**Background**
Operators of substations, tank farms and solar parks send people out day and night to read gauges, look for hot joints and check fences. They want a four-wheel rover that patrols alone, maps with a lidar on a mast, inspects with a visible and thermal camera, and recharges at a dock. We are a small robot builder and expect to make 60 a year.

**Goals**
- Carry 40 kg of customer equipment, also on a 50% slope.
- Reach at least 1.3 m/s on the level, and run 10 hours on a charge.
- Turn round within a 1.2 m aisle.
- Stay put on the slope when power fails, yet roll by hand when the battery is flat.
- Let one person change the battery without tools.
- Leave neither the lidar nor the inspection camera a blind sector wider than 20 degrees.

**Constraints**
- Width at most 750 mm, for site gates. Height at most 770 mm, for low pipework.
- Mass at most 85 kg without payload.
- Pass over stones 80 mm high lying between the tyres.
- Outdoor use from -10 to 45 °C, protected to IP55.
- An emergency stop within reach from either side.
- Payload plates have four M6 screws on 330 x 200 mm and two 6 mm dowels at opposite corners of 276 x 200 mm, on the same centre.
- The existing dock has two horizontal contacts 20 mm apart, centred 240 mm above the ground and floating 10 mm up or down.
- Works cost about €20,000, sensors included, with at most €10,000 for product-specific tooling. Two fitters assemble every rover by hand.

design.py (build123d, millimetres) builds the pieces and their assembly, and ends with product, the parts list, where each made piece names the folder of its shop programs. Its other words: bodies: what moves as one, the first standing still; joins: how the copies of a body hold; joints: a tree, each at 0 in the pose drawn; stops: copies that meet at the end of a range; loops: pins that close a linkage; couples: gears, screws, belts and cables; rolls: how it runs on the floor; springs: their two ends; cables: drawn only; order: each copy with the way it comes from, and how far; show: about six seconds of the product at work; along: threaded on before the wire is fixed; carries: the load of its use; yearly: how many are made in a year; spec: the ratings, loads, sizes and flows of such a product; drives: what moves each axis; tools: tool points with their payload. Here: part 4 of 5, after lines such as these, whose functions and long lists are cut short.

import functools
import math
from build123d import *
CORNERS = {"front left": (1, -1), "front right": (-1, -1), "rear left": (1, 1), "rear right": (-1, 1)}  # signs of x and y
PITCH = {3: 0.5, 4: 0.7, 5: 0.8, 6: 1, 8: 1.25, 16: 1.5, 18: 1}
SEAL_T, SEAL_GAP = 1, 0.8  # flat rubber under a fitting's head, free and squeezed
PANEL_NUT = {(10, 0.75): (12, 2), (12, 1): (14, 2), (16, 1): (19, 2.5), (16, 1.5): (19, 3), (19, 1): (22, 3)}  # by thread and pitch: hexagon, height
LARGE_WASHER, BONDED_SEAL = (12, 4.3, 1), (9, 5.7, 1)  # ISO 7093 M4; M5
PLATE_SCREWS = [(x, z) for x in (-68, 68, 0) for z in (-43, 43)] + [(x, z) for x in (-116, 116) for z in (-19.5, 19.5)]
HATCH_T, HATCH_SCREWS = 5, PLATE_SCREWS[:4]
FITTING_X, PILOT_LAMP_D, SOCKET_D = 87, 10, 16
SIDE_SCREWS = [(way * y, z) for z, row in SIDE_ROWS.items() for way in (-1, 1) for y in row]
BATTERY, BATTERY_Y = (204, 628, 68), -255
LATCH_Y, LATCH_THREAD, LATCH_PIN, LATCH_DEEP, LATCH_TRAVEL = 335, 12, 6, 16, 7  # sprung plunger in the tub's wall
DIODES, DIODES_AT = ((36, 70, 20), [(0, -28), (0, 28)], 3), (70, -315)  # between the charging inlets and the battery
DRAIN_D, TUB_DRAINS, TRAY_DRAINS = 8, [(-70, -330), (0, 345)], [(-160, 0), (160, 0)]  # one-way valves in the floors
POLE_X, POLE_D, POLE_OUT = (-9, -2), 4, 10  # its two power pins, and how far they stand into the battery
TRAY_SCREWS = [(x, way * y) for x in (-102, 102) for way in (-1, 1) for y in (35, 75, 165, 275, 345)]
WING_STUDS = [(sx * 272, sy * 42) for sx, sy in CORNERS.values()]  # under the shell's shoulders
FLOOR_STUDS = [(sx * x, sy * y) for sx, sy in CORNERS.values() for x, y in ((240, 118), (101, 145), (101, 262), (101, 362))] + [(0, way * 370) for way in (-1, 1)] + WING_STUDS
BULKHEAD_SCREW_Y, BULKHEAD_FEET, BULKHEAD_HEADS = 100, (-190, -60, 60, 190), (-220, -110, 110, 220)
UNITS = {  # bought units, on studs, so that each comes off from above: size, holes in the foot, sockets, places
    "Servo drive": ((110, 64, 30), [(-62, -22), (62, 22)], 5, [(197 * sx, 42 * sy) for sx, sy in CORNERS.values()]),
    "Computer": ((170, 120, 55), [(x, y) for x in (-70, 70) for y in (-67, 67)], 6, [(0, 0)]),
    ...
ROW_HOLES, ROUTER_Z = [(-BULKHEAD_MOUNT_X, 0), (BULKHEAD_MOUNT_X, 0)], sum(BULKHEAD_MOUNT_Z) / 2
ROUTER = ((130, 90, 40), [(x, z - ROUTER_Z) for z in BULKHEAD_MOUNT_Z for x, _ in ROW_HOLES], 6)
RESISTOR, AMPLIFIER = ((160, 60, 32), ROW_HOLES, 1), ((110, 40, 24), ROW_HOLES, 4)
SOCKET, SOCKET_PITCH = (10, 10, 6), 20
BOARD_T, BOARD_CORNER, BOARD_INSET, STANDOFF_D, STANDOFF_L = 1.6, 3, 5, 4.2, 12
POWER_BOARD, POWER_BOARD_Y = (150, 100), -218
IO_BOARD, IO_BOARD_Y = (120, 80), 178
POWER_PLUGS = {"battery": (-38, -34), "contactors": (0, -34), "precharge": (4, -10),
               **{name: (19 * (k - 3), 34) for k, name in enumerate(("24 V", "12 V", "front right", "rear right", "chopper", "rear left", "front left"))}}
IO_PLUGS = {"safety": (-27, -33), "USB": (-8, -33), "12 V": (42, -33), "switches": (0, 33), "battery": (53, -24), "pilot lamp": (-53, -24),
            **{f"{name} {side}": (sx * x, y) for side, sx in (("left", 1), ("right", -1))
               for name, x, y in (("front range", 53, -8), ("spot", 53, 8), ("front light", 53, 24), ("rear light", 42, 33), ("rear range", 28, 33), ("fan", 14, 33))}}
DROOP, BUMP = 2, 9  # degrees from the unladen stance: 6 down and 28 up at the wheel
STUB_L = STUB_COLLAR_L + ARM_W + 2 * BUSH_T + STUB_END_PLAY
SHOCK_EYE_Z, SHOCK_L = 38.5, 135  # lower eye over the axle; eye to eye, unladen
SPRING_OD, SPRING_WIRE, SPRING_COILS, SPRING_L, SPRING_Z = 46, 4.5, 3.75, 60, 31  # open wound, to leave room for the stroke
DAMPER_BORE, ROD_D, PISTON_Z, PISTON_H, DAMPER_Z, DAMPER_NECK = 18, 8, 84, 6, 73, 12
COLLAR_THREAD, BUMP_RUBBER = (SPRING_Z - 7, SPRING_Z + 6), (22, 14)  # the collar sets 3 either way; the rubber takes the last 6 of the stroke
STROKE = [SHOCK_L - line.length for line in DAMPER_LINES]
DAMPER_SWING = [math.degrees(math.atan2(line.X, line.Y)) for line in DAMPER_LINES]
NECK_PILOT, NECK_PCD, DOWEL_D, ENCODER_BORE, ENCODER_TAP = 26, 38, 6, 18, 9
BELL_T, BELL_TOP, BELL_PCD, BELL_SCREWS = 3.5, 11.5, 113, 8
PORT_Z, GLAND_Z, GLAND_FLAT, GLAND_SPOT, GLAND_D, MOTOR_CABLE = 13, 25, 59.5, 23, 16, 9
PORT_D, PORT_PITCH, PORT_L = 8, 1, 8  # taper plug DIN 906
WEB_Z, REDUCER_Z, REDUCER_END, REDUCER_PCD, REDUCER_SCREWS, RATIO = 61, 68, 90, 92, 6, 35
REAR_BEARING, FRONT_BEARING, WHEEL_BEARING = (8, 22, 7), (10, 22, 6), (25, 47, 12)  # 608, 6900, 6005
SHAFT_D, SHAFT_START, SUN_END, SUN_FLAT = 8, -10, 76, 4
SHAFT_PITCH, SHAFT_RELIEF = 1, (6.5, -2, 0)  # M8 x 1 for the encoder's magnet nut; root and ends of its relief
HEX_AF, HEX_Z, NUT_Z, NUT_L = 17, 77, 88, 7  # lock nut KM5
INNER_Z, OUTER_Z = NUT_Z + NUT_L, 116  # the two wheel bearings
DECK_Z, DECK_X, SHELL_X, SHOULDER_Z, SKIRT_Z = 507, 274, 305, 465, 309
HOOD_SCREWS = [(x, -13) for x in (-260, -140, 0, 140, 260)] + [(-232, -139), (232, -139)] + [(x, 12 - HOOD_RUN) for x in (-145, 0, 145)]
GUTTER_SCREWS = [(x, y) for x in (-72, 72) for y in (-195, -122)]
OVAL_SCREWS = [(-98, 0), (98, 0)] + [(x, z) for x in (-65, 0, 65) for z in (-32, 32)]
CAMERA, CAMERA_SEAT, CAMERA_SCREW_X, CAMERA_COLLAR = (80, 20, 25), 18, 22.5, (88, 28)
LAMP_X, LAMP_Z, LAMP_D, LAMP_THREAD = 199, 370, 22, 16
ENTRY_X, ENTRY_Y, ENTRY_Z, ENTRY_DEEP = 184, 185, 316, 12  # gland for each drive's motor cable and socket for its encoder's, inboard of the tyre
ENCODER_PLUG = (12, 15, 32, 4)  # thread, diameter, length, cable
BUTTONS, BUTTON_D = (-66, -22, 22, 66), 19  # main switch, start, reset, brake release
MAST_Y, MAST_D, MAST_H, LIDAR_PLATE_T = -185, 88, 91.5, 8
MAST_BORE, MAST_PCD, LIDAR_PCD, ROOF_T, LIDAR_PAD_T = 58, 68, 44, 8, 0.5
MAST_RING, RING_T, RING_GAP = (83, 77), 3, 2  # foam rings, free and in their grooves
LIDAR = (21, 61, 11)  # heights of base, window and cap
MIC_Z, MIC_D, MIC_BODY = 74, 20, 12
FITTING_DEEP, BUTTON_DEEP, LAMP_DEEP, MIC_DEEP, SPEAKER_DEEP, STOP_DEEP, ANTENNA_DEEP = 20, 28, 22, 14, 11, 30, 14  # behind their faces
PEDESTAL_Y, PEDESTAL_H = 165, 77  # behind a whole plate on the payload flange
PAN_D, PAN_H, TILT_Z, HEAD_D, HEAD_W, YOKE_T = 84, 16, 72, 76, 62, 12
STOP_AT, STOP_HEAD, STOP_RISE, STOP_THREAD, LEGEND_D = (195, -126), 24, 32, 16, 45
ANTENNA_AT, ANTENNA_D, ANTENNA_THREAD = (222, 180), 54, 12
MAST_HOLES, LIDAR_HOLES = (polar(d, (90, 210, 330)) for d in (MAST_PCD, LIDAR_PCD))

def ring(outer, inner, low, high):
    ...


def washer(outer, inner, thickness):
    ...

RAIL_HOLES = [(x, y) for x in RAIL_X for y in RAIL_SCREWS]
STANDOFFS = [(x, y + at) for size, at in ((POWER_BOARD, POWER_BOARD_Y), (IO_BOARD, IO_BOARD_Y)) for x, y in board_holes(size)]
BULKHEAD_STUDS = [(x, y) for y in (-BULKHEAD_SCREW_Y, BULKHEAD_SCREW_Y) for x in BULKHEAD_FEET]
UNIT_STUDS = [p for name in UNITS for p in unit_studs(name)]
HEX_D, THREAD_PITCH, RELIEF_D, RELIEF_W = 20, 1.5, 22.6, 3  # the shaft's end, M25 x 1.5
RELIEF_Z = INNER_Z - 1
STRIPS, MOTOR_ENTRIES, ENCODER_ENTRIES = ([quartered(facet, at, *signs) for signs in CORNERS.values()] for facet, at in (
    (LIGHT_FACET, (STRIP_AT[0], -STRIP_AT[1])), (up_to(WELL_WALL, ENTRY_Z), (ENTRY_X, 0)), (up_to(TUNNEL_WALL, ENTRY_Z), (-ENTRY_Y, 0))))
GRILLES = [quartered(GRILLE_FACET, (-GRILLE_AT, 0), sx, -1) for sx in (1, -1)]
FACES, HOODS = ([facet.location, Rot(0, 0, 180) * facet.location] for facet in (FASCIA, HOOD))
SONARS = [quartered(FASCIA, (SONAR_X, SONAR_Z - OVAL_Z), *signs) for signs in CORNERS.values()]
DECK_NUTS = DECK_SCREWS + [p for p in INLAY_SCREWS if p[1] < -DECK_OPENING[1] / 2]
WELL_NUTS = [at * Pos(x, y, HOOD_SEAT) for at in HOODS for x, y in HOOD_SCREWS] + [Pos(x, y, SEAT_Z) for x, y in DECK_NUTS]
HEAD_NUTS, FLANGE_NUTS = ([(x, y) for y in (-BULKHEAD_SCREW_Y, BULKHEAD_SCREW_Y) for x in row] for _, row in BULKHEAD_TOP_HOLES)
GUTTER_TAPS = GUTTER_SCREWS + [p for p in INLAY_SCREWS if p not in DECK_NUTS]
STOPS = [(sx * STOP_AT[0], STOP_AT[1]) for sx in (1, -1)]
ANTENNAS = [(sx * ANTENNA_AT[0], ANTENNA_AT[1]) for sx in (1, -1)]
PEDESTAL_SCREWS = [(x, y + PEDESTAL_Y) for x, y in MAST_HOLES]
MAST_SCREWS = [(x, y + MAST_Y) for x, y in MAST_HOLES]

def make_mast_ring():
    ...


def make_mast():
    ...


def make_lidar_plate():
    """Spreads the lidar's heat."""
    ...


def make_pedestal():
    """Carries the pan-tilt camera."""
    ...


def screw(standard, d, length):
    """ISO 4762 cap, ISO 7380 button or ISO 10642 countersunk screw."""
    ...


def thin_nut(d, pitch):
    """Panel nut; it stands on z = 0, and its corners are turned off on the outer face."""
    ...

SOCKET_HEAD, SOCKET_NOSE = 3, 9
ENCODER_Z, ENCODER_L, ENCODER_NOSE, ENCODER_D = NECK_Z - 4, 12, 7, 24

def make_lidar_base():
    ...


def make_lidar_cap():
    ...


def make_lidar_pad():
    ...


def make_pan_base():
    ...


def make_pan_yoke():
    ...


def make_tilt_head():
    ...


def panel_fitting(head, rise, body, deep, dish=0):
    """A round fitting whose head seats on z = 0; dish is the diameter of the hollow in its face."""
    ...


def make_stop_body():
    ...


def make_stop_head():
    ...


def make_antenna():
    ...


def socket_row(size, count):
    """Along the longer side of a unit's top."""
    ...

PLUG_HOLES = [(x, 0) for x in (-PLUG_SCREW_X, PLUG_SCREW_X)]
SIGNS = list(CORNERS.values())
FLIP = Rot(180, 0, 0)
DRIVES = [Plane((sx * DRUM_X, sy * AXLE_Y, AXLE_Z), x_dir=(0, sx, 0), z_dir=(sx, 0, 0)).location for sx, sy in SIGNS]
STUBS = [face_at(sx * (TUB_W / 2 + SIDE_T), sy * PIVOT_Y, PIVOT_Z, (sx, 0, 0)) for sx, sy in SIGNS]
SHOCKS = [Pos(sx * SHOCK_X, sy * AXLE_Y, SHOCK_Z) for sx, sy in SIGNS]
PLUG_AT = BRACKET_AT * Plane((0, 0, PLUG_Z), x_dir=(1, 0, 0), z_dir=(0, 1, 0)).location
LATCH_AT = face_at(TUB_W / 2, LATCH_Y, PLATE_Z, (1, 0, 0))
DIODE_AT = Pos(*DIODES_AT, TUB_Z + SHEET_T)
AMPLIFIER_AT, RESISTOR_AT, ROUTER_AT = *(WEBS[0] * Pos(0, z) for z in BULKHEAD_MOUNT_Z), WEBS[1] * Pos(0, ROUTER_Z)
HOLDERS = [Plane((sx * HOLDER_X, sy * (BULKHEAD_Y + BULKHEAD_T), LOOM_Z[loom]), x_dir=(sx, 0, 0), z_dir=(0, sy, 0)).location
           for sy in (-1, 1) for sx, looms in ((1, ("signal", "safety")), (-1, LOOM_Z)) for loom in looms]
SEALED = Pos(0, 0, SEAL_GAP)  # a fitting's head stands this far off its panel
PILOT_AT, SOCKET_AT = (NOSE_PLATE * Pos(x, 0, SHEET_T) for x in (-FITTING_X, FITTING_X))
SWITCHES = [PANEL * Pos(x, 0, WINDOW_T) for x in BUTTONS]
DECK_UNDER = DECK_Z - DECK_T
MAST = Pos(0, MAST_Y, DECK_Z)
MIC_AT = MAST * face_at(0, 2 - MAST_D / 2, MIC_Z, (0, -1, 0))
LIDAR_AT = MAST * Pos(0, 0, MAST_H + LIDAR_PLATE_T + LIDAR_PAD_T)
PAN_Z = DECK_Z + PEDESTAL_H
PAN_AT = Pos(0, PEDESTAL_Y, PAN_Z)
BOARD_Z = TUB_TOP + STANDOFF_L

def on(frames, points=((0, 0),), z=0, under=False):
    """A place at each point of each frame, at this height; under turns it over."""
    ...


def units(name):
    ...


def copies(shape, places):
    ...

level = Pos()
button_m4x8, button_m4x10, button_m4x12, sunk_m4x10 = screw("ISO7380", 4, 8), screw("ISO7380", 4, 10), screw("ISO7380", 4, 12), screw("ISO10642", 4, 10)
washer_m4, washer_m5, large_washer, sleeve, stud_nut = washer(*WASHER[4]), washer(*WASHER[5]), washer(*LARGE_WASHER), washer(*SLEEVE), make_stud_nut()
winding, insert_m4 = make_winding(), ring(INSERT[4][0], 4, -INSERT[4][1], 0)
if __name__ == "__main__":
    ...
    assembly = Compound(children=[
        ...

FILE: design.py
        *copies(washer(STOP_HEAD, STOP_THREAD, SEAL_T), on(level, STOPS, DECK_Z)),  # Stop button seal
        *copies(make_stop_body(), on(level, STOPS, DECK_Z + SEAL_GAP)),  # Emergency stop button body
        *copies(make_stop_head(), on(level, STOPS, DECK_Z + SEAL_GAP)),  # Emergency stop button head
        *copies(thin_nut(STOP_THREAD, 1), on(level, STOPS, DECK_UNDER, under=True)),  # Stop button nut
        *copies(washer(ANTENNA_D, ANTENNA_THREAD, SEAL_T), on(level, ANTENNAS, DECK_Z)),  # Antenna seal
        *copies(make_antenna(), on(level, ANTENNAS, DECK_Z + SEAL_GAP)),  # Antenna
        *copies(thin_nut(ANTENNA_THREAD, 1), on(level, ANTENNAS, DECK_UNDER, under=True)),  # Antenna nut

        MAST * make_mast(),  # Mast-1
        *copies(make_mast_ring(), [MAST * Pos(0, 0, RING_GAP - RING_T), MAST * Pos(0, 0, MAST_H - RING_GAP), PAN_AT * Pos(0, 0, -RING_GAP), Pos(0, PEDESTAL_Y, DECK_Z + RING_GAP - RING_T)]),  # Mast ring gasket
        *copies(insert_m4, on(level, MAST_SCREWS, DECK_Z, under=True)),  # Mast insert
        *copies(button_m4x10, on(level, MAST_SCREWS, DECK_UNDER, under=True)),  # Mast screw, thread lock
        MIC_AT * panel_fitting(MIC_D, 12, MIC_BODY, MIC_DEEP, 9),  # Microphone-1
        MAST * Pos(0, 0, MAST_H) * make_lidar_plate(),  # Lidar plate-1
        LIDAR_AT * Pos(0, 0, -LIDAR_PAD_T) * make_lidar_pad(),  # Lidar pad-1
        LIDAR_AT * make_lidar_base(),  # Lidar base-1
        LIDAR_AT * ring(MAST_D - 1, MAST_D - 6, LIDAR[0], LIDAR[0] + LIDAR[1]),  # Lidar window-1
        LIDAR_AT * Pos(0, 0, LIDAR[0] + LIDAR[1]) * make_lidar_cap(),  # Lidar cap-1
        *copies(large_washer, on([MAST * Pos(0, 0, MAST_H), PAN_AT], LIDAR_HOLES, -ROOF_T, under=True)),  # Roof washer
        *copies(screw("ISO7380", 4, 25), on(MAST, LIDAR_HOLES, MAST_H - ROOF_T - LARGE_WASHER[2], under=True)),  # Lidar screw, thread lock
        Pos(0, PEDESTAL_Y, DECK_Z) * make_pedestal(),  # Camera pedestal-1
        *copies(insert_m4, on(level, PEDESTAL_SCREWS, DECK_Z, under=True)),  # Pedestal insert
        *copies(button_m4x10, on(level, PEDESTAL_SCREWS, DECK_UNDER, under=True)),  # Pedestal screw, thread lock
        PAN_AT * make_pan_base(),  # Pan-tilt base-1
        PAN_AT * make_pan_yoke(),  # Pan-tilt yoke-1
        PAN_AT * make_tilt_head(),  # Pan-tilt head-1
        *copies(screw("ISO7380", 4, 16), on(PAN_AT, LIDAR_HOLES, -ROOF_T - LARGE_WASHER[2], under=True)),  # Pan-tilt screw, thread lock
    ])


# ======== Product
def made(folder, material, finish, **more):
    return {"folder": folder, "material": material, "finish": finish, **more}


def bought(name, material, finish, grams, *threads):
    return {"bought": name, "material": material, "finish": finish, "grams": grams, **({"threads": list(threads)} if threads else {})}


def thread(male, d, pitch, low, high, x=0, y=0):
    return {"male": male, "d": d, "pitch": pitch, "from": [x, y, low], "to": [x, y, high]}


def taps(holes, d=4, depth=8):
    return [thread(False, d, PITCH[d], 0, depth, x, y) for x, y in holes]


def panel_nut(d, pitch, grams):
    across, height = PANEL_NUT[d, pitch]
    return bought(f"thin panel nut M{d}x{pitch}, hexagon {across}, {height} thick, brass", "brass", "nickel", grams, thread(False, d, pitch, 0, height))


PLATE, SHEET, STAINLESS = "aluminium 6061-T6", "aluminium 5052-H32", "stainless steel 303"
BLACK, ANODISED, SHELL_PAINT, DECK_PAINT = "#1e1f22 paint", "#232428 anodised", "#323439 paint", "#62656d paint"
MOTOR = "frameless torque motor 85 x 13, bore 51, 1.4 N m at 12 A, 48 V, Hall sensors"
BRAKE = "flat spring-applied brake 1.3 N m, 24 V, 1.4 W to hold open, 56 x 14.5"
REDUCER = f"planetary reducer kit, two stages, {RATIO}:1, 104 x 22, 100 N m peak"
ENCODER = "on-axis magnetic encoder, 2500 lines, M18 head"
DAMPER = f"coil-over damper, {SHOCK_L} eye to eye as fitted, 34 stroke, with rebound buffer and bump rubber"
LATCH = "indexing plunger M12 x 1, pin 6, sprung, sealed, stainless"
WHEEL = "pneumatic wheel 4.10-6, lug tread, 315 x 114, 100 kg"
SCANNER = "3D lidar scanner, 16 beams, PoE 11 W, IP67"
PAN_TILT = "pan-tilt visible and thermal camera with geared servo motors and encoders, PoE 18 W, IP66"
CONNECTOR = "blind-mate battery connector 60 A, floating contacts, with charge, CAN and wake pins"
DEPTH_CAMERA = "stereo depth camera, USB, 5 V 3 W"
STOP = "emergency stop button 16 mm, 24 mm head, twist release, 2 NC"
SPOT, PILOT = "LED spot lamp 12 V 1.5 W, M16, IP67", "LED pilot lamp 12 V, green, M10, IP67"
FASTENERS = {
    "ISO7380 M3x8": ["Board screw", "Camera screw"], "ISO7380 M3x14": ["Bezel screw"], "ISO7380 M3x20": ["Brake screw"],
    "ISO7380 M4x8": ["Plug screw", "Web screw"], "ISO7380 M4x10": ["Bar screw", "Diode screw", "Mast screw", "Pedestal screw"], "ISO7380 M4x12": ["Rail screw", "Block screw", "Terminal screw", "Bell screw"],
    "ISO7380 M4x14": ["Hood screw"], "ISO7380 M4x16": ["Cap screw", "Pan-tilt screw"], "ISO7380 M4x25": ["Lidar screw"], "ISO10642 M4x10": ["Tray screw", "Bulkhead screw", "Gutter screw"], "ISO10642 M4x16": ["Deck screw"],
    "ISO7380 M5x10": ["Bracket screw"], "ISO7380 M5x12": ["Nose screw"], "ISO4762 M5x40": ["Reducer screw"],
    "ISO7380 M6x10": ["Payload screw"], "ISO7380 M6x16": ["Side screw"], "ISO10642 M6x18": ["Stub screw"], "ISO4762 M6x40": ["Neck screw"],
    "ISO10642 M8x14": ["Wheel screw"], "ISO10642 M8x20": ["Post screw", "Axle screw"], "ISO2338 6x14": ["Neck dowel"],
    "TAPPING 2.9x9.5": ["Holder screw", "Light screw"], "TAPPING 2.9x16": ["Fan screw"], "STUD M4x12": ["Unit stud"], "STUD M4x15": ["Floor stud", "Bulkhead stud"], "ISO10511 M4": ["Unit nut", "Floor nut", "Foot nut"],
    "CLINCH M4": ["Tray nut", "Bulkhead nut"], "CLINCH M5": ["Bracket nut"], "CLINCH M6": ["Side nut"], "STANDOFF M3x12": ["Standoff"],
    "INSERT M3x4": ["Bezel insert"], "INSERT M4x6": ["Mast insert", "Pedestal insert"],
    "NYLON M4": ["Rail sealing washer", "Diode sealing washer", "Block sealing washer"], "NYLON M5": ["Bracket sealing washer", "Hatch sealing washer"], "ISO7089 M5": ["Stop washer", "Deck stop washer"],
    "ORING 101x2": ["Bell O-ring", "Carrier O-ring"], "ORING 6x1.5": ["Bar O-ring"], "GLAND M16": ["Motor gland", "Entry gland"],
    "BEARING 608": ["Rear bearing inner ring", "Rear bearing outer ring"], "BEARING 6900": ["Front bearing inner ring", "Front bearing outer ring"], "BEARING 6005": ["Wheel bearing inner ring", "Wheel bearing outer ring"],
}
FINISHES = {name: finish for finish, names in {
    "black zinc flake": ["Hood screw", "Bezel screw", "Deck screw", "Bulkhead screw", "Gutter screw", "Payload screw", "Bell screw", "Cap screw", "Side screw", "Rail screw", "Diode screw", "Bracket screw"],
    "brass": ["Bezel insert", "Mast insert", "Pedestal insert"], "black rubber": ["Bell O-ring", "Carrier O-ring", "Bar O-ring"],
    "black plastic": FASTENERS["NYLON M4"] + FASTENERS["NYLON M5"] + FASTENERS["GLAND M16"]}.items() for name in names}
# Medium thread lock holds these against shaking, and seals those that lead indoors; it would crack ABS and acrylic, so none is used in the shell.
LOCKED = ["Side screw", "Stub screw", "Post screw", "Axle screw", "Towing eye", "Nose screw", "Bracket screw", "Plug screw", "Terminal screw", "Bar screw", "Rail screw", "Diode screw", "Upper shock pin", "Cap screw",
          "Neck screw", "Bell screw", "Brake screw", "Port plug", "Reducer screw", "Wheel screw", "Tray screw", "Web screw", "Bulkhead screw", "Gutter screw", "Mast screw", "Lidar screw", "Pedestal screw", "Pan-tilt screw"]
GASKETS = {"Nose gasket": "nose_gasket", "Hatch gasket": "hatch_gasket", "Block gasket": "block_gasket", "Floor gasket": "floor_gasket", "Bezel gasket": "bezel_gasket", "Camera gasket": "camera_gasket",
           "Hood gasket": "hood_gasket", "Deck gasket": "deck_gasket", "Mast ring gasket": "mast_ring"}
SEALS = {"Pilot lamp": PILOT_LAMP_D, "Charge socket": SOCKET_D, "Panel switch": BUTTON_D, "Spot lamp": LAMP_THREAD, "Stop button": STOP_THREAD, "Antenna": ANTENNA_THREAD, "Motor gland": GLAND_D,
         "Entry gland": GLAND_D, "Encoder head": ENCODER_BORE, "Encoder socket": ENCODER_PLUG[0], "Battery latch": LATCH_THREAD}
PIECES = {
    "Chassis tub": made("tub", SHEET, BLACK), "End frame": made("end_frame", PLATE, BLACK), "Side plate": made("side_plate", PLATE, ANODISED),
    "Battery rail": made("rail", "aluminium 6063-T6", ANODISED), "Plug bracket": made("plug_bracket", SHEET, "aluminium"),
    "Nose plate": made("nose_plate", SHEET, "#2b2c30 paint"), "Battery hatch": made("hatch", SHEET, "#2b2c30 paint"), "Battery pad": made("battery_pad", "foam", "black rubber"),
    "Contact block": made("contact_block", "acetal (POM)", "#2e2f33 plastic"), "Contact bar": made("contact_bar", "copper", "copper"),
    "Stub axle": made("stub_axle", STAINLESS, "stainless steel"), "Shock post": made("shock_post", STAINLESS, "stainless steel"), "Axle washer": made("axle_washer", STAINLESS, "stainless steel"),
    "Swing arm": made("swing_arm", PLATE, ANODISED), "Encoder cap": made("encoder_cap", "PA12", "#232428 plastic"), "Suspension spring": made("spring", "spring steel", "black paint"),
    "End bell": made("end_bell", PLATE, ANODISED, threads=[thread(False, ENCODER_BORE, PITCH[ENCODER_BORE], ENCODER_Z, ENCODER_Z + ENCODER_TAP)]),
    "Motor drum": made("drum", PLATE, ANODISED), "Bearing carrier": made("bearing_carrier", PLATE, ANODISED),
    "Friction plate": made("friction_plate", "steel C45", "steel"), "Rotor hub": made("rotor_hub", PLATE, "aluminium"),
    "Rotor shaft": made("rotor_shaft", "alloy steel 42CrMo4", "steel", threads=[thread(True, SHAFT_D, SHAFT_PITCH, SHAFT_START, SHAFT_RELIEF[1])]),
    "Bearing spacer": made("bearing_spacer", "free-cutting steel 11SMnPb30", "steel"),
    "Output shaft": made("output_shaft", "alloy steel 42CrMo4", "zinc steel", threads=[thread(True, WHEEL_BEARING[0], THREAD_PITCH, NUT_Z - 0.5, RELIEF_Z)]),
    "Tray": made("tray", SHEET, ANODISED), "Bulkhead": made("bulkhead", SHEET, "aluminium"), "Bulkhead shim": made("bulkhead_shim", SHEET, "aluminium"), "Loom holder": made("loom_holder", "PA12", "black plastic"),
    "Power board": made("power_board", "FR4", "green"), "IO board": made("io_board", "FR4", "green"), "Light board": made("light_board", "FR4", "white"),
    "Shell": made("shell", "ABS", SHELL_PAINT), "Floor pan": made("floor_pan", "ABS", "#2c2d31 paint"), "Lap strip": made("lap_strip", "ABS", "black plastic"),
    "Camera housing": made("camera_housing", "PA12", "black plastic"), "Fan frame": made("fan_frame", "PA12", "black plastic"), "Light frame": made("light_frame", "PA12", "white plastic"),
    "Bezel": made("bezel", PLATE, "#85878b paint"),
    "Oval window": made("window", "acrylic", "#111214 plastic"), "Switch panel": made("switch_panel", SHEET, BLACK),
    "Light strip": made("light_strip", "acrylic", "white plastic"), "Grille": made("grille", "PA12", "#55575c plastic"), "Air filter": made("air_filter", "foam", "black rubber"),
    "Hood": made("hood", SHEET, DECK_PAINT), "Deck": made("deck", PLATE, DECK_PAINT), "Mast plate": made("mast_plate", PLATE, DECK_PAINT), "Mast gutter": made("mast_gutter", PLATE, ANODISED),
    "Mast": made("mast", "PA12", "#47494b paint"), "Lidar plate": made("lidar_plate", PLATE, "#47494b paint"),
    "Camera pedestal": made("pedestal", "PA12", "#4a4c52 paint"), **{name: made(folder, "foam", "black rubber") for name, folder in GASKETS.items()},

    **{name: {"bought": size, "finish": FINISHES.get(name, "zinc steel")} for size, names in FASTENERS.items() for name in names},
    "Upper shock pin": bought("shoulder screw 8 x 16, M6, ISO 7379, 12.9", "alloy steel 12.9", "zinc flake", 13.5, thread(True, 6, 1, -11, -2.6)),
    "Lower shock pin": bought("dowel pin ISO 8735 8 m6 x 40 with an M5 pulling thread, hardened stainless C1", "stainless steel 420", "stainless steel", 14),
    "Eye spacer": bought("nylon spacer 14 x 8.2 x 5.5", "PA6", "black plastic", 0.7), "Flange shim": bought("shim ring DIN 988 6 x 12 x 1, stainless", "stainless steel", "stainless steel", 0.7),
    **{f"{name} seal": bought(f"flat panel seal for M{d}, 1 thick, EPDM", "rubber EPDM", "black rubber", 0.3) for name, d in SEALS.items()},
    **{name: bought("brass spacer 6 x 4.2 x 4", "brass", "brass", 0.5) for name in ("Bar sleeve", "Floor sleeve")},
    **{name: bought("large washer ISO7093 M4, 12 x 1, zinc steel", "steel", "zinc steel", 0.8) for name in ("Floor washer", "Roof washer")},
    "Bonded seal": bought("bonded seal M5, 5.7 x 9 x 1, nitrile", "steel", "zinc steel", 0.3), "Cable lug": bought("bare ring terminal 2.5 mm2, M4", "copper, tinned", "tin", 1.2),
    "Drain valve": bought("one-way drain valve for an 8 mm hole, silicone", "silicone", "black rubber", 0.5), "Lidar pad": bought("thermal gap pad 0.6, silicone", "silicone", "grey rubber", 8),
    "Well nut": bought("well nut M4, closed end, sheet 0.5-4.5, EPDM with a brass nut", "rubber EPDM", "black rubber", 1.5, thread(False, 4, 0.7, -5.5, -13)),
    "Port plug": bought("taper screw plug DIN906 M8x1, steel, hexagon socket 4", "mild steel S235", "black zinc flake", 2.5, {**thread(True, PORT_D, PORT_PITCH, -PORT_L, 0), "taper": "1:16"}),
    **{name: bought("self-clinching nut M6, closed end", "steel", "zinc steel", 3.5, thread(False, 6, 1, -0.9, 8)) for name in ("Payload nut", "Flange nut")},
    "Battery latch body": bought(LATCH, "stainless steel", "stainless steel", 17, thread(True, LATCH_THREAD, 1, -LATCH_DEEP, 0)), "Battery latch nut": panel_nut(LATCH_THREAD, 1, 1.1),
    "Battery latch pin": bought(LATCH, "stainless steel with a plastic knob", "black plastic", 14),
    "Hatch screw": bought("knurled thumb screw DIN 464 M5 x 16", "stainless steel", "stainless steel", 16, thread(True, 5, 0.8, -16, 0)),
    "Towing eye": bought("eye bolt DIN580 M8, 140 kg, stainless A2", "stainless steel", "stainless steel", 55, thread(True, 8, 1.25, -13, 0)),
    "Pivot bush": bought("flanged composite bush 25 x 28 x 11.5, flange 35", "steel strip with bronze and PTFE lining", "tin-plated steel", 15),
    "Damper body": bought(DAMPER, "aluminium", "aluminium", 130),
    "Damper rod": bought(DAMPER, "steel", "blackened steel", 70, thread(True, 20, 1, *COLLAR_THREAD)), "Bump rubber": bought(DAMPER, "rubber", "black rubber", 4),
    "Spring collar": bought("spring collar M20 x 1 for a 46 mm coil", "aluminium", ANODISED, 25, thread(False, 20, 1, SPRING_Z - 4, SPRING_Z + 3)),
    "Motor stator": bought(MOTOR, "laminated silicon steel", "steel", 164), "Motor winding": bought(MOTOR, "copper, potted", "copper", 84),
    "Motor rotor": bought(MOTOR, "steel ring with neodymium magnets", "nickel", 120), "Motor Hall board": bought(MOTOR, "glass-epoxy board", "green", 4),
    "Brake body": bought(BRAKE, "steel", "zinc steel", 190), "Brake disc": bought(BRAKE, "steel with linings", "black plastic", 14),
    "Brake hub": bought("hexagon brake hub 12, bore 8 with keyway", "steel", "steel", 6),
    "Brake key": bought("parallel key DIN 6885 A 2 x 2 x 8", "steel", "steel", 0.3),
    "Encoder head": bought(ENCODER, "potted electronics in an aluminium case", "black plastic", 15, thread(True, ENCODER_BORE, PITCH[ENCODER_BORE], ENCODER_Z, ENCODER_Z + ENCODER_NOSE)),
    "Encoder magnet": bought("encoder magnet in a self-locking cap nut M8 x 1", "brass with a magnet", "brass", 8, thread(False, SHAFT_D, SHAFT_PITCH, SHAFT_START - 0.6, SHAFT_RELIEF[1] - 0.5)),
    "Reducer ring": bought(REDUCER, "aluminium with a steel ring gear", "steel", 340), "Reducer sun": bought(REDUCER, "hardened steel", "blackened steel", 14), "Reducer carrier": bought(REDUCER, "hardened steel", "steel", 380),
    "Shaft seal": bought("rotary shaft seal 30 x 47 x 7, type AS, nbr", "rubber", "black rubber", 15),
    "Bearing lock nut": bought("self-locking bearing nut KM5, M25 x 1.5", "steel", "steel", 30, thread(False, WHEEL_BEARING[0], THREAD_PITCH, 0, NUT_L)),
    "Tyre": bought(WHEEL, "rubber", "black rubber", 1750), "Rim": bought(WHEEL, "aluminium", BLACK, 720),
    "Battery": bought("LiFePO4 battery 48 V 40 Ah, 1920 Wh, with protection board that blocks all charge below 5 C, 100 W heating film fed by the charge pins, thermistor and 60 A fuse", "cells in an aluminium case with lined slots", "#2d4f8a paint", 14000),
    "Charge diode module": bought("potted dual ideal-diode module 60 V 20 A, with a 20 A fuse on each inlet", "aluminium", "black paint", 90, *taps(DIODES[1])),
    "Battery plug": bought(CONNECTOR, "PBT", "grey plastic", 54, *taps(PLUG_HOLES)), "Battery contact pin": bought(CONNECTOR, "brass", "gold", 3),
    **{name: bought(title, "aluminium", finish, grams) for name, title, finish, grams in (
        ("Servo drive", "brushless servo drive 48 V, 15 A, 30 A peak, CAN, brake output, safe torque off", "#1f3f7a paint", 260), ("Computer", "fanless computer 24 V 45 W", "aluminium", 1350),
        ("Inertial unit", "inertial unit, USB, 5 V", "orange paint", 45), ("Contactor", "DC contactor 48 V 80 A, 24 V coil with suppressor, mirror contact", "black plastic", 190),
        ("Converter 24 V", "DC-DC converter 48 V to 24 V, 150 W", "aluminium", 260), ("Converter 12 V", "DC-DC converter 48 V to 12 V, 100 W", "aluminium", 240),
        ("Safety relay", "two-channel safety relay 24 V with monitored reset, contactor feedback and timed outputs", "yellow plastic", 230),
        ("Brake release pack", "24 V 1 Ah back-up pack with charger, protection board, thermistor and fuse, live only while its button is held", "grey plastic", 280))},
    "Router": bought("5G router with PoE switch and satellite receiver, 12 V 8 W", "aluminium", "black paint", 480, *taps(ROUTER[1])),
    "Braking resistor": bought("brake chopper with resistor, 56 V, 2.2 ohm, 1400 W peak, 600 W for 60 s, thermal cut-out", "aluminium", "brass", 600, *taps(ROW_HOLES)),
    "Audio amplifier": bought("USB audio amplifier 5 V, 2 x 2 W", "aluminium", "black paint", 90, *taps(ROW_HOLES)),
    "Tray grommet": bought("rubber grommet with an 8 mm collar, for a 30 mm hole", "rubber", "black rubber", 7),
    "Deck grommet": bought("rubber grommet for a 20 mm hole", "rubber", "black rubber", 3), "Flange plug": bought("flush blanking plug for a 6.6 mm hole", "rubber EPDM", "grey rubber", 0.2),
    "Pilot lamp": bought(PILOT, "brass", "chrome", 8, thread(True, PILOT_LAMP_D, 0.75, -FITTING_DEEP, 0)),
    "Pilot lamp lens": bought(PILOT, "polycarbonate", "green plastic", 0.2), "Pilot lamp nut": panel_nut(PILOT_LAMP_D, 0.75, 0.9),
    "Charge socket": bought("charging socket 48 V 15 A with cap, M16, IP67", "PA6", "#2a2a2c plastic", 20, thread(True, SOCKET_D, 1, -FITTING_DEEP, 0)), "Charge socket nut": panel_nut(SOCKET_D, 1, 2.6),
    "Panel switch": bought("push switch 19 mm, momentary, 48 V 3 A, IP67", "stainless steel", "stainless steel", 22, thread(True, BUTTON_D, 1, -BUTTON_DEEP, 0)), "Panel switch nut": panel_nut(BUTTON_D, 1, 3.8),
    "Depth camera": bought(DEPTH_CAMERA, "aluminium", "aluminium", 68, *taps([(-CAMERA_SCREW_X, 0), (CAMERA_SCREW_X, 0)], 3, 7)), "Depth camera glass": bought(DEPTH_CAMERA, "glass", "#26282a plastic", 4),
    "Spot lamp": bought(SPOT, "aluminium", "black paint", 18, thread(True, LAMP_THREAD, 1, -LAMP_DEEP, 0)),
    "Spot lamp lens": bought(SPOT, "polycarbonate", "white plastic", 1), "Spot lamp nut": panel_nut(LAMP_THREAD, 1, 2.6),
    "Range sensor": bought("ultrasonic range sensor 12 V, IP67", "PBT", "#111214 plastic", 12), "Sensor sleeve": bought("rubber sleeve for an 18 mm hole, bore 15", "rubber EPDM", "black rubber", 2),
    "Fan": bought("fan 50 x 10, 12 V 1 W", "PBT", "black plastic", 20),
    "Speaker": bought("speaker 28 mm, 4 ohm 3 W, IP65", "steel and plastic", "black plastic", 12), "Microphone": bought("panel microphone, IP65", "stainless steel", "stainless steel", 20),
    "Encoder socket": bought("panel socket, M12, 8 pins, IP67", "brass", "nickel", 12,
                             thread(True, ENCODER_PLUG[0], 1, -ENTRY_DEEP, 0), thread(True, ENCODER_PLUG[0], 1, SOCKET_HEAD, SOCKET_HEAD + SOCKET_NOSE)),
    "Encoder plug": bought("cable plug, M12, 8 pins, IP67", "PA6 with a brass ring", "black plastic", 12, thread(False, ENCODER_PLUG[0], 1, 0, SOCKET_NOSE + 1)),
    "Encoder socket nut": panel_nut(ENCODER_PLUG[0], 1, 1.2), "Entry gland nut": panel_nut(GLAND_D, PITCH[GLAND_D], 3),
    "Antenna nut": panel_nut(ANTENNA_THREAD, 1, 1.1), "Stop button nut": panel_nut(STOP_THREAD, 1, 2.6),
    "Antenna": bought("low-profile antenna for 5G, Wi-Fi and satellites, IP67", "ASA", "black plastic", 60, thread(True, ANTENNA_THREAD, 1, -ANTENNA_DEEP, 0)),
    "Emergency stop button body": bought(STOP, "PA6", "yellow plastic", 12, thread(True, STOP_THREAD, 1, -14, 0)), "Emergency stop button head": bought(STOP, "PA6", "#c8401e plastic", 5),
    "Stop legend plate": bought("self-adhesive yellow legend plate 45 mm", "PVC", "yellow plastic", 1),
    "Lidar base": bought(SCANNER, "aluminium", "aluminium", 600, *taps(LIDAR_HOLES, 4, 9)), "Lidar window": bought(SCANNER, "polycarbonate", "#08080a plastic", 200), "Lidar cap": bought(SCANNER, "aluminium", "aluminium", 100),
    "Pan-tilt base": bought(PAN_TILT, "aluminium", "#4a4c52 paint", 330, *taps(LIDAR_HOLES, 4, 9)), "Pan-tilt yoke": bought(PAN_TILT, "aluminium", "#4a4c52 paint", 380), "Pan-tilt head": bought(PAN_TILT, "aluminium", "#2b2c30 paint", 480),
}


def listed(name):
    return f"{name}, thread lock" if name in LOCKED else name


def nth(k, *names, each=1):
    """The copies of the k-th set of these pieces, where a set has so many of each."""
    return [f"{listed(name)}-{k * each + i + 1}" for name in names for i in range(each)]


def every(name, count):
    return nth(0, name, each=count)


def joined(how, host, guests):
    return [[guest, host, how] for guest in guests]


def put(names, way=None, travel=40):
    return {"put": names if isinstance(names, list) else [names], **({"from": [round(v, 4) for v in way], "travel": travel} if way else {})}


def fed(names, *moves):
    """Brought in round a corner: the moves lead from its place outward."""
    return {"put": names, "path": [[round(v, 3) for v in move] for move in moves]}


def group(name, *steps):
    return {"group": name, "steps": list(steps)}


def facing(place):
    return Plane(place).z_dir


X, Y, Z = Vector(1, 0, 0), Vector(0, 1, 0), Vector(0, 0, 1)
N_SIDE, N_HOOD, N_OVAL = len(SIDE_SCREWS), len(HOOD_SCREWS), len(OVAL_SCREWS)
N_UNIT, N_FLOOR, N_HOLDER, N_STOP = len(UNIT_STUDS), len(FLOOR_STUDS), len(HOLDERS) // 2, len(PLATE_SCREWS)
N_HEAD, N_GUTTER = len(HEAD_NUTS), len(GUTTER_TAPS)
STOP_WASHERS, DECK_WASHERS = every("Stop washer", N_STOP + len(HATCH_SCREWS)), every("Deck stop washer", N_HEAD + N_GUTTER)
STUDS = every("Unit stud", N_UNIT) + every("Floor stud", N_FLOOR) + every("Bulkhead stud", len(BULKHEAD_STUDS))
DRAINS, GUTTER_COPIES = every("Drain valve", len(TUB_DRAINS + TRAY_DRAINS)), every("Gutter screw", N_GUTTER)
# The camera's two axes, with their ranges and ratings, are those of a small bought head, which stays below the lidar's cap and looks past the mast
bodies = {"frame": ["Chassis tub-1"], "pan": ["Pan-tilt yoke-1"], "tilt": ["Pan-tilt head-1"], "latch": ["Battery latch pin-1"]}
joints = [{"name": "camera pan", "type": "hinge", "on": "frame", "moves": "pan", "at": [0, PEDESTAL_Y, PAN_Z + PAN_H], "axis": Z, "range": [-175, 175]},
          {"name": "camera tilt", "type": "hinge", "on": "pan", "moves": "tilt", "at": [0, PEDESTAL_Y, PAN_Z + TILT_Z], "axis": -X, "range": [-20, 60]},
          {"name": "battery latch", "type": "slide", "on": "frame", "moves": "latch", "at": LATCH_AT.position, "axis": X, "range": [0, LATCH_TRAVEL]}]
drives = [{"joint": "camera pan", "by": ["Pan-tilt base-1", "Pan-tilt yoke-1"], "rated": 1, "peak": 2, "speed": 60},
          {"joint": "camera tilt", "by": ["Pan-tilt yoke-1", "Pan-tilt head-1"], "rated": 0.6, "peak": 1.2, "speed": 40}]
stops = [{"joint": "battery latch", "at": end, "between": ["Battery latch pin-1", "Battery latch body-1"]} for end in (0, LATCH_TRAVEL)]
joins, loops, couples, springs, corner_steps = [], [], [], [], []

for k, (corner, (sx, sy)) in enumerate(CORNERS.items()):
    out, n = X * sx, k + 1
    arm, rotor, wheel, damper, rod = (f"{corner} {link}" for link in ("arm", "rotor", "wheel", "damper", "rod"))
    axle, eye, post = DRIVES[k].position, SHOCKS[k].position, SHOCKS[k].position + Z * SHOCK_L
    inner_rings, outer_rings = nth(k, "Wheel bearing inner ring", each=2), nth(k, "Wheel bearing outer ring", each=2)
    bushes, windings, plugs = nth(k, "Pivot bush", each=2), nth(k, "Motor winding", each=2), nth(k, "Port plug", each=2)
    bell_screws, brake_screws, reducer_screws = nth(k, "Bell screw", each=BELL_SCREWS), nth(k, "Brake screw", each=3), nth(k, "Reducer screw", each=REDUCER_SCREWS)
    neck_screws, cap_screws, bonded_seals = nth(k, "Neck screw", each=4), nth(k, "Cap screw", each=2), nth(k, "Bonded seal", each=REDUCER_SCREWS)
    bodies[arm] = nth(k, "Swing arm", "Lower shock pin", "Eye spacer", "Encoder cap", "Neck dowel", "End bell", "Bell O-ring", "Rear bearing outer ring", "Friction plate", "Brake body", "Encoder head", "Motor drum", "Motor stator",
                      "Motor Hall board", "Front bearing outer ring", "Motor gland", "Motor gland seal", "Encoder head seal", "Reducer ring", "Bearing carrier", "Carrier O-ring", "Shaft seal"
                      ) + outer_rings + bushes + windings + plugs + bell_screws + brake_screws + reducer_screws + bonded_seals + neck_screws + cap_screws
    bodies[rotor] = nth(k, "Rotor shaft", "Rotor hub", "Motor rotor", "Brake key", "Brake disc", "Brake hub", "Encoder magnet", "Reducer sun", "Rear bearing inner ring", "Front bearing inner ring")
    bodies[wheel] = nth(k, "Output shaft", "Reducer carrier", "Bearing spacer", "Bearing lock nut", "Rim", "Tyre") + inner_rings + nth(k, "Wheel screw", each=4)
    bodies[damper], bodies[rod] = nth(k, "Damper body"), nth(k, "Damper rod", "Bump rubber", "Spring collar", "Suspension spring")
    # The unladen rover floats on its springs, with 6 of droop left for a wheel over a hollow or off the ground; the rated load takes 6 of the 28 of bump
    joints += [{"name": arm, "type": "hinge", "on": "frame", "moves": arm, "at": STUBS[k].position + out * (STUB_L / 2), "axis": X * sy, "range": [-DROOP, BUMP], "holds_by": "load"},
               {"name": damper, "type": "hinge", "on": "frame", "moves": damper, "at": post, "axis": X * sy, "range": DAMPER_SWING},
               {"name": rod, "type": "slide", "on": damper, "moves": rod, "at": eye + Z * PISTON_Z, "axis": Z, "range": STROKE},
               {"name": wheel, "type": "hinge", "on": arm, "moves": wheel, "at": axle + out * OUTER_Z, "axis": X},
               {"name": rotor, "type": "hinge", "on": arm, "moves": rotor, "at": axle + out * WEB_Z, "axis": X}]
    loops.append({"between": [rod, arm], "at": eye, "axis": X})
    stops += [{"joint": arm, "at": end, "between": nth(k, name, "Damper body")} for end, name in ((-DROOP, "Damper rod"), (BUMP, "Bump rubber"))]
    couples.append({"follows": rotor, "drive": wheel, "ratio": RATIO, "between": nth(k, "Reducer sun", "Reducer carrier"), "unit": True})
    drives.append({"joint": wheel, "by": nth(k, "Motor stator", "Motor rotor"), "rated": 42, "peak": 100, "speed": 550, "brake": True})  # 1.4 N m x 35 x 0.87; the reducer sets the peak
    springs.append({"copy": f"Suspension spring-{n}", "from": [rod, eye + Z * SPRING_Z], "to": [damper, eye + Z * (SPRING_Z + SPRING_L)]})
    joins += joined("press", f"Swing arm-{n}", bushes + nth(k, "Lower shock pin")) + joined("press", f"End bell-{n}", nth(k, "Rear bearing outer ring", "Neck dowel"))
    joins += joined("press", f"Motor drum-{n}", nth(k, "Front bearing outer ring")) + joined("glue", f"Motor drum-{n}", nth(k, "Motor stator")) + joined("glue", f"Rotor hub-{n}", nth(k, "Motor rotor"))
    joins += joined("press", f"Rotor shaft-{n}", nth(k, "Rotor hub", "Brake key"))
    joins += joined("press", f"Bearing carrier-{n}", outer_rings + nth(k, "Shaft seal")) + joined("press", f"Output shaft-{n}", inner_rings)
    # The brake is powered while the rotor goes in, so that its disc is free to find the hub; its lead is plugged before the drum is shut
    corner_steps += [
        group(f"rotor {n}", put(f"Rotor shaft-{n}"), put(f"Rotor hub-{n}", -out, 80), put(f"Motor rotor-{n}", -out, 80), put(f"Brake key-{n}", Z, 10), put(f"Brake hub-{n}", -out, 35)),
        group(f"stator {n}", put(f"Motor drum-{n}"), put(nth(k, "Front bearing inner ring", "Front bearing outer ring"), -out, 80), put(nth(k, "Motor stator", "Motor Hall board") + windings, -out, 70),
              put(plugs[0], Y * sx, 15), put(plugs[1], -Y * sx, 15), put(f"Motor gland seal-{n}", Z, 5), put(f"Motor gland-{n}", Z, 15)),
        group(f"output {n}", put(f"Bearing carrier-{n}"), {"put": [f"Carrier O-ring-{n}"], "in_place": "opened"}, put([inner_rings[0], outer_rings[0]], -out, 25), put(f"Bearing spacer-{n}", out),
              put([inner_rings[1], outer_rings[1]], out, 25), put(f"Shaft seal-{n}", out, 12), put(f"Output shaft-{n}", out, 65), put(f"Bearing lock nut-{n}", -out, 25)),
        group(f"drive {n}", put(f"End bell-{n}"), {"put": [f"Bell O-ring-{n}"], "in_place": "opened"}, put(f"Neck dowel-{n}", -out, 12), put(nth(k, "Rear bearing inner ring", "Rear bearing outer ring"), out, 15),
              put(f"Friction plate-{n}", out, 10), put(nth(k, "Brake body", "Brake disc"), out, 10), put(brake_screws, out, 45), put(f"@rotor {n}", out, 55), put(f"Encoder magnet-{n}", -out, 25),
              put(f"@stator {n}", out, 80), put(bell_screws, -out, 15), put(f"Encoder head seal-{n}", -out, 5), put(f"Encoder head-{n}", -out, 10),
              put(nth(k, "Reducer ring", "Reducer sun", "Reducer carrier"), out), put(f"@output {n}", out, 25), put(bonded_seals, out, 45), put(reducer_screws, out, 45)),
        group(f"coil-over {n}", put(nth(k, "Damper body", "Damper rod", "Bump rubber")), put(f"Suspension spring-{n}", -Z, 95), put(f"Spring collar-{n}", -Z, 45)),
        group(f"corner {n}", put(f"Swing arm-{n}"), put(bushes[0], -out, 15), put(bushes[1], out, 15), put(nth(k, "Lower shock pin"), out, 30), put(f"@coil-over {n}", out, 30), put(nth(k, "Eye spacer"), out, 10),
              put(f"@drive {n}", out, 25), put(neck_screws, -out, 45), put(f"Encoder cap-{n}", -out, 12), put(cap_screws, -out, 20)),
        put(f"@corner {n}", out, 45), put(f"Axle washer-{n}", out, 10), put(nth(k, "Axle screw"), out, 25), put(nth(k, "Upper shock pin"), out, 30)]

joins += joined("weld", "Chassis tub-1", every("End frame", 2))  # TIG
joins += joined("glue", "Chassis tub-1", ["Tray-1"])  # a film of sealant keeps the water out, and the screws hold
joins += joined("press", "Chassis tub-1", every("Tray nut", len(TRAY_SCREWS)) + every("Side nut", 2 * N_SIDE)) + joined("press", "Plug bracket-1", every("Bracket nut", 2))
joins += joined("press", "Tray-1", every("Standoff", len(STANDOFFS)) + STUDS) + joined("press", "Deck-1", every("Payload nut", 2) + every("Flange plug", len(FLANGE_NUTS)))
BULKHEAD_NUTS = [nth(k, "Bulkhead nut", each=N_HEAD // 2) + nth(k, "Flange nut", each=2) for k in (0, 1)]
BULKHEAD_WASHERS = [nth(k, "Deck stop washer", each=N_HEAD // 2) + nth(k, "Flange shim", each=2) for k in (0, 1)]
joins += [join for k in (0, 1) for join in joined("press", f"Bulkhead-{k + 1}", BULKHEAD_NUTS[k])]
joins += joined("glue", "Shell-1", ["Floor pan-1", "Camera housing-1", "Fan frame-1"] + every("Lap strip", 2) + every("Light frame", 4) + every("Grille", 2))  # elastic adhesive, which also seals
joins += joined("glue", "Floor pan-1", every("Lap strip", 2))
joins += [[f"Light strip-{n}", f"Light frame-{n}", "glue"] for n in (1, 2, 3, 4)] + [["Speaker-1", "Grille-1", "glue"], ["Speaker-2", "Grille-2", "glue"], ["Microphone-1", "Mast-1", "glue"]]
joins += joined("press", "Shell-1", every("Well nut", len(WELL_NUTS)))
joins += joined("press", "Camera housing-1", nth(0, "Air filter", each=2)) + joined("press", "Fan frame-1", nth(1, "Air filter", each=2))
# These have self-adhesive backs; a drop of glue holds each stop washer
joins += joined("glue", "Deck-1", every("Stop legend plate", 2) + ["Deck gasket-1"]) + joined("glue", "Shell-1", every("Hood gasket", 2)) + joined("glue", "Mast gutter-1", DECK_WASHERS[N_HEAD:])
joins += [join for k in (0, 1) for join in joined("glue", f"Bulkhead-{k + 1}", BULKHEAD_WASHERS[k])]
joins += joined("glue", "Nose plate-1", ["Nose gasket-1"] + STOP_WASHERS[:N_STOP]) + joined("glue", "Battery hatch-1", ["Battery pad-1", "Hatch gasket-1"] + STOP_WASHERS[N_STOP:])
# Grommets, valves and sleeves are buttoned in, with a lip on each side of the wall
joins += joined("press", "Chassis tub-1", DRAINS[:len(TUB_DRAINS)]) + joined("press", "Tray-1", DRAINS[len(TUB_DRAINS):])
joins += joined("press", "Shell-1", every("Sensor sleeve", 4)) + [[f"Range sensor-{n}", f"Sensor sleeve-{n}", "press"] for n in (1, 2, 3, 4)]
joins += [["Tray grommet-1", "Tray-1", "press"], ["Deck grommet-1", "Deck-1", "press"], ["Deck grommet-2", "Mast plate-1", "press"]]
# The knurled inserts are melted in
joins += joined("press", "Camera housing-1", nth(0, "Bezel insert", each=N_OVAL)) + joined("press", "Fan frame-1", nth(1, "Bezel insert", each=N_OVAL))
joins += joined("press", "Mast-1", every("Mast insert", 3)) + joined("press", "Camera pedestal-1", every("Pedestal insert", 3))

# The tub's nuts are pressed into its flat blank, before it is folded, welded and coated
chassis_steps = [
    put("Chassis tub-1"),
    *[fed(nth(side, "Tray nut", each=len(TRAY_SCREWS) // 2), -Z * 5, inward * 40, Z * 30) for side, inward in enumerate((X, -X))],
    *[fed(nth(side, "Side nut", each=N_SIDE), inward * 45, Z * 110) for side, inward in enumerate((-X, X))],
    put("End frame-1", -Y, 10), put("End frame-2", Y, 10), put(DRAINS[:len(TUB_DRAINS)], -Z, 8),
    put("Battery latch seal-1", X, 5), put(["Battery latch body-1", "Battery latch pin-1"], X, 30), fed(["Battery latch nut-1"], -X * 45, Z * 70),
    put("Charge diode module-1", Z, 110), put(every("Diode sealing washer", 2), -Z, 5), put(every("Diode screw", 2), -Z, 15),
    put(every("Battery rail", 2), Z, 130), put(every("Rail sealing washer", len(RAIL_HOLES)), -Z, 5), put(every("Rail screw", len(RAIL_HOLES)), -Z, 15),
    group("plug", put("Plug bracket-1"), put(every("Bracket nut", 2), Z, 5), put(["Battery plug-1"] + every("Battery contact pin", 2), Y, 10), put(every("Plug screw", 2), -Y, 12)), put("@plug", Z, 110),
    put(every("Bracket sealing washer", 2), -Z, 5), put(every("Bracket screw", 2), -Z, 15),
    put(nth(0, "Towing eye", each=2), -Y, 18), put(nth(1, "Towing eye", each=2), Y, 18)]
for side, out in enumerate((X, -X)):
    pair = (side, side + 2)
    chassis_steps += [
        group(f"side {side + 1}", put(f"Side plate-{side + 1}"), put([c for k in pair for c in nth(k, "Stub axle", "Shock post")], out, 12),
              put([c for k in pair for c in nth(k, "Stub screw", each=4) + nth(k, "Post screw")], -out, 25)),
        put(f"@side {side + 1}", out, 10), put(nth(side, "Side screw", each=N_SIDE), out, 20)]

tray_steps = [
    group("contacts", put("Contact block-1"), put(every("Bar sleeve", 4), Y, 6), put(every("Bar O-ring", 4), -Y, 15), put(every("Contact bar", 2), -Y, 15), put(every("Cable lug", 2), Y, 6),
          put(every("Terminal screw", 2) + every("Bar screw", 2), Y, 18), put("Block gasket-1", Y, 8)),
    group("nose", put("Nose plate-1"), put("@contacts", -Y, 12), put(every("Block sealing washer", 4), Y, 5), put(every("Block screw", 4), Y, 15), put(["Pilot lamp seal-1", "Charge socket seal-1"], -Y, 5),
          put(["Pilot lamp-1", "Pilot lamp lens-1"], -Y, 25), put("Charge socket-1", -Y, 25), put(["Pilot lamp nut-1", "Charge socket nut-1"], Y, 25), put("Nose gasket-1", Y, 25), put(STOP_WASHERS[:N_STOP], Y, 5)),
    put("@nose", -Y, 30), put(every("Nose screw", len(PLATE_SCREWS)), -Y, 15),
    *[group(f"bulkhead {n}", put(f"Bulkhead-{n}"), put(BULKHEAD_NUTS[n - 1], -Z, 5), put(BULKHEAD_WASHERS[n - 1], Z, 5), put(carried + nth(n - 1, "Loom holder", each=N_HOLDER), way, 10),
            put(nth(n - 1, "Web screw", each=4) + nth(n - 1, "Holder screw", each=2 * N_HOLDER), -way, 12))
      for n, way, carried in ((1, -Y, ["Braking resistor-1", "Audio amplifier-1"]), (2, Y, ["Router-1"]))],
    group("tray", put("Tray-1"), put(every("Standoff", len(STANDOFFS)) + STUDS, -Z, 18), put("Tray grommet-1", Z, 8), put(DRAINS[len(TUB_DRAINS):], -Z, 8)),
    put("@tray", Z, 60), put(every("Tray screw", len(TRAY_SCREWS)), Z, 15),
    put([c for name, unit in UNITS.items() for c in every(name, len(unit[3]))], Z, 12), put(every("Unit nut", N_UNIT), Z, 10), put(every("Bulkhead shim", 2), Z, 15),
    *[step for k, way in enumerate((-Y, Y)) for step in (put(f"@bulkhead {k + 1}", Z, 12), fed(nth(k, "Foot nut", each=len(BULKHEAD_FEET)), Z * 20, way * 50, Z * 200))],
    put(["Power board-1", "IO board-1"], Z, 10), put(every("Board screw", len(STANDOFFS)), Z, 12)]

nose_way, tail_way = (facing(face) for face in FACES)
shell_steps = [
    put("Shell-1"), group("housing", put("Camera housing-1"), put(nth(0, "Bezel insert", each=N_OVAL), nose_way, 8), put(nth(0, "Air filter", each=2), -nose_way, 10)),
    fed(["@housing"], -nose_way * 30, -Z * 130),
    group("fans", put("Fan frame-1"), put(nth(1, "Bezel insert", each=N_OVAL), tail_way, 8), put(nth(1, "Air filter", each=2), -tail_way, 10), put(every("Fan", 2), -tail_way, 10), put(every("Fan screw", 4), -tail_way, 18)),
    fed(["@fans"], -tail_way * 30, -Z * 130),
    *[put(nth(end, "Well nut", each=N_HOOD), facing(HOODS[end]), 16) for end in (0, 1)], put(every("Well nut", len(WELL_NUTS))[2 * N_HOOD:], Z, 16),
    put(["Depth camera-1", "Depth camera glass-1"], nose_way, 30), put(every("Camera screw", 2), -nose_way, 12), put("Camera gasket-1", nose_way, 10),
    group("panel", put("Switch panel-1"), *[put(every(name, len(BUTTONS)), way, 32) for name, way in (("Panel switch seal", tail_way), ("Panel switch", tail_way), ("Panel switch nut", -tail_way))]),
    *[put(names, way, 35) for end, (way, pane) in enumerate(((nose_way, "Oval window-1"), (tail_way, "@panel")))
      for names in (nth(end, "Bezel gasket"), nth(end, "Bezel"), nth(end + 2, "Bezel gasket"), pane, nth(end, "Bezel screw", each=N_OVAL))],
    put(every("Spot lamp seal", 2), nose_way, 5), *[put(nth(k, "Spot lamp", "Spot lamp lens"), nose_way, 25) for k in (0, 1)],
    fed(every("Spot lamp nut", 2), -nose_way * 25, -Z * 90),
    *[step for k, at in enumerate(GRILLES) for step in (group(f"speaker {k + 1}", put(nth(k, "Grille")), put(nth(k, "Speaker"), -facing(at), 8)), put(f"@speaker {k + 1}", facing(at), 15))]]
pan_steps, plug_steps = [put("Floor pan-1"), put(every("Lap strip", 2), Z, 70)], []
for k, (strip, sonar, gland_way, socket_way) in enumerate(zip(*(map(facing, places) for places in (STRIPS, SONARS, MOTOR_ENTRIES, ENCODER_ENTRIES)))):
    shell_steps += [fed(nth(k, "Light frame"), -strip * 40, -Z * 130), fed(nth(k, "Light board"), -strip * 30, -Z * 130), put(nth(k, "Light screw", each=2), -strip, 12),
                    put(nth(k, "Light strip"), strip, 6), put(nth(k, "Sensor sleeve"), sonar, 8), put(nth(k, "Range sensor"), sonar, 25)]
    pan_steps += [put(nth(k, "Encoder socket seal"), socket_way, 5), put(nth(k, "Encoder socket"), socket_way, 15), put(nth(k, "Encoder socket nut"), -socket_way, 12)]
    # The entry gland and its seal come on the motor cable, whose keyed plug passes the pan's hole and the gland's nut
    aside = X * SIGNS[k][0] * 200
    plug_steps += [fed(nth(k, "Encoder plug"), socket_way * 12, aside), *[fed(nth(k, name), gland_way * 12, aside) for name in ("Entry gland seal", "Entry gland")],
                   fed(nth(k, "Entry gland nut"), -gland_way * 8, Z * 220)]

floor_steps = []
for name in ("Floor washer", "Floor nut"):
    on_stud = dict(zip(FLOOR_STUDS, every(name, N_FLOOR)))
    floor_steps += [put([copy for at, copy in on_stud.items() if at not in WING_STUDS], Z, 220),
                    *[fed([on_stud[at] for at in WING_STUDS if at[0] * sx > 0], Z * 150, -X * sx * 40, Z * 70) for sx in (1, -1)]]

top_steps = [
    group("pan", *pan_steps), group("shell", *shell_steps, put("@pan", -Z, 90)),
    put("Floor gasket-1", Z, 220), put(every("Floor sleeve", N_FLOOR), Z, 15), put("@shell", Z, 220), *floor_steps, *plug_steps,
    group("camera", put("Camera pedestal-1"), put(every("Pedestal insert", 3) + ["Mast ring gasket-4"], -Z, 10), put("Mast ring gasket-3", Z, 5), put(["Pan-tilt base-1", "Pan-tilt yoke-1", "Pan-tilt head-1"], Z, 10),
          put(nth(1, "Roof washer", each=3), -Z, 75), put(every("Pan-tilt screw", 3), -Z, 20)),
    group("gutter", put("Mast gutter-1"), put(DECK_WASHERS[N_HEAD:], Z, 5)),
    group("deck", put("Deck-1"), put(every("Payload nut", 2), -Z, 5), put("Deck gasket-1", -Z, 15), put("@gutter", -Z, 10), put(GUTTER_COPIES[:len(GUTTER_SCREWS)], Z, 14),
          put("Deck grommet-1", Z, 8), put("@camera", Z, 10), put(every("Pedestal screw", 3), -Z, 14),
          put(nth(0, "Stop button seal", "Antenna seal", "Payload screw", each=2), Z, 18), put(nth(0, "Stop legend plate", "Antenna", each=2), Z, 18),
          *[put(nth(k, "Emergency stop button body", "Emergency stop button head"), Z, 40) for k in (0, 1)], put(every("Stop button nut", 2) + every("Antenna nut", 2), -Z, 35)),
    group("mast", put("Mast-1"), put(every("Mast insert", 3) + ["Mast ring gasket-1"], -Z, 10), put("Microphone-1", -Y, 18), *[put(name, Z, 10) for name in ("Mast ring gasket-2", "Lidar plate-1", "Lidar pad-1")],
          put(["Lidar base-1", "Lidar window-1", "Lidar cap-1"], Z, 10), put(nth(0, "Roof washer", each=3), -Z, 90), put(every("Lidar screw", 3), -Z, 28),
          put("Mast plate-1", -Z, 10), put("Deck grommet-2", -Z, 8), put(every("Mast screw", 3), -Z, 14)),
    put("@deck", Z, 45), put("@mast", Z, 15), put(every("Deck screw", len(DECK_NUTS)) + every("Bulkhead screw", N_HEAD) + GUTTER_COPIES[len(GUTTER_SCREWS):] + every("Flange plug", len(FLANGE_NUTS)), Z, 18),
    *[put(names, facing(HOODS[end]), 16) for end in (0, 1) for names in (nth(end, "Hood gasket"), nth(end, "Hood"), nth(end, "Hood screw", each=N_HOOD))],
    *[step for k, (sx, sy) in enumerate(SIGNS) for step in (put(nth(k, "Rim", "Tyre"), X * sx, 125), put(nth(k, "Wheel screw", each=4), X * sx, 18))],
    {**put("Battery-1", Y, BATTERY[1] + 15), "aside": {"Battery latch pin-1": [LATCH_TRAVEL, 0, 0]}},
    group("hatch", put("Battery hatch-1"), put(["Hatch gasket-1", "Battery pad-1"], -Y, 15), put(STOP_WASHERS[N_STOP:], -Y, 5)), put("@hatch", Y, 15),
    put(every("Hatch sealing washer", 4), Y, 5), put(every("Hatch screw", 4), Y, 18)]


# ======== Wiring
def cable(d, finish, start, *rest, moving=None, loop=0):
    """From one socket's lead round these corners to another's, bent to 3.5 diameters, and at the first to the loop's radius; moving names the body and how many points it carries."""
    corners = [Vector(p) for p in (*start, *rest[:-1], *rest[-1][::-1])]
    ways = [(b - a).normalized() for a, b in zip(corners, corners[1:])]
    points = [(corners[0], ways[0])]
    for corner, before, after, radius in zip(corners[1:], ways, ways[1:], [loop or 3.5 * d] + [3.5 * d] * len(ways)):
        reach = radius * math.tan(math.radians(before.get_angle(after)) / 2)
        points += [(corner - before * reach, before), (corner + after * reach, after)]
    points.append((corners[-1], ways[-1]))
    return {"d": d, "finish": finish, "through": [[moving[0] if moving and k < moving[1] else "frame", at, way] for k, (at, way) in enumerate(points)]}


def lead(socket, length):
    return [socket.position, socket.position + facing(socket) * length]


def rise(socket, z):
    return lead(socket, abs(z - socket.position.Z))


def behind(place, depth):
    return place * Pos(0, 0, -depth) * FLIP


def sockets(place, size, _, count, *__):
    """A unit's sockets, from right to left or from front to rear."""
    return sorted((place * Pos(x, y, size[2] - SOCKET[2]) for x, y in socket_row(size, count)), key=lambda at: at.position.X + at.position.Y)


def board_plugs(plugs, y):
    return {name: Pos(u, y + v, BOARD_Z + BOARD_T) for name, (u, v) in plugs.items()}


RED, ORANGE, PALE, GREY, BLUE, YELLOW, DARK = "red plastic", "orange plastic", "#b9bab8 plastic", "grey plastic", "blue plastic", "yellow plastic", "black rubber"
power, io = board_plugs(POWER_PLUGS, POWER_BOARD_Y), board_plugs(IO_PLUGS, IO_BOARD_Y)
servos, (computer,), ((inertial,),), contactors, (rail_24,), (rail_12,), (relay,), (release,) = ([sockets(at, *UNITS[name]) for at in units(name)] for name in UNITS)
router, (chopper,), amplifier, diodes = sockets(ROUTER_AT, *ROUTER), sockets(RESISTOR_AT, *RESISTOR), sockets(AMPLIFIER_AT, *AMPLIFIER), sockets(DIODE_AT, *DIODES)
battery_pins = {name: behind(PLUG_AT * Pos(x, 0), 0) for name, x in zip(("minus", "plus", "signal", "charge"), (*POLE_X, 6, 14))}
charge_socket, pilot_lamp = (behind(at * SEALED, FITTING_DEEP) for at in (SOCKET_AT, PILOT_AT))
switches = [behind(at * SEALED, BUTTON_DEEP) for at in SWITCHES]
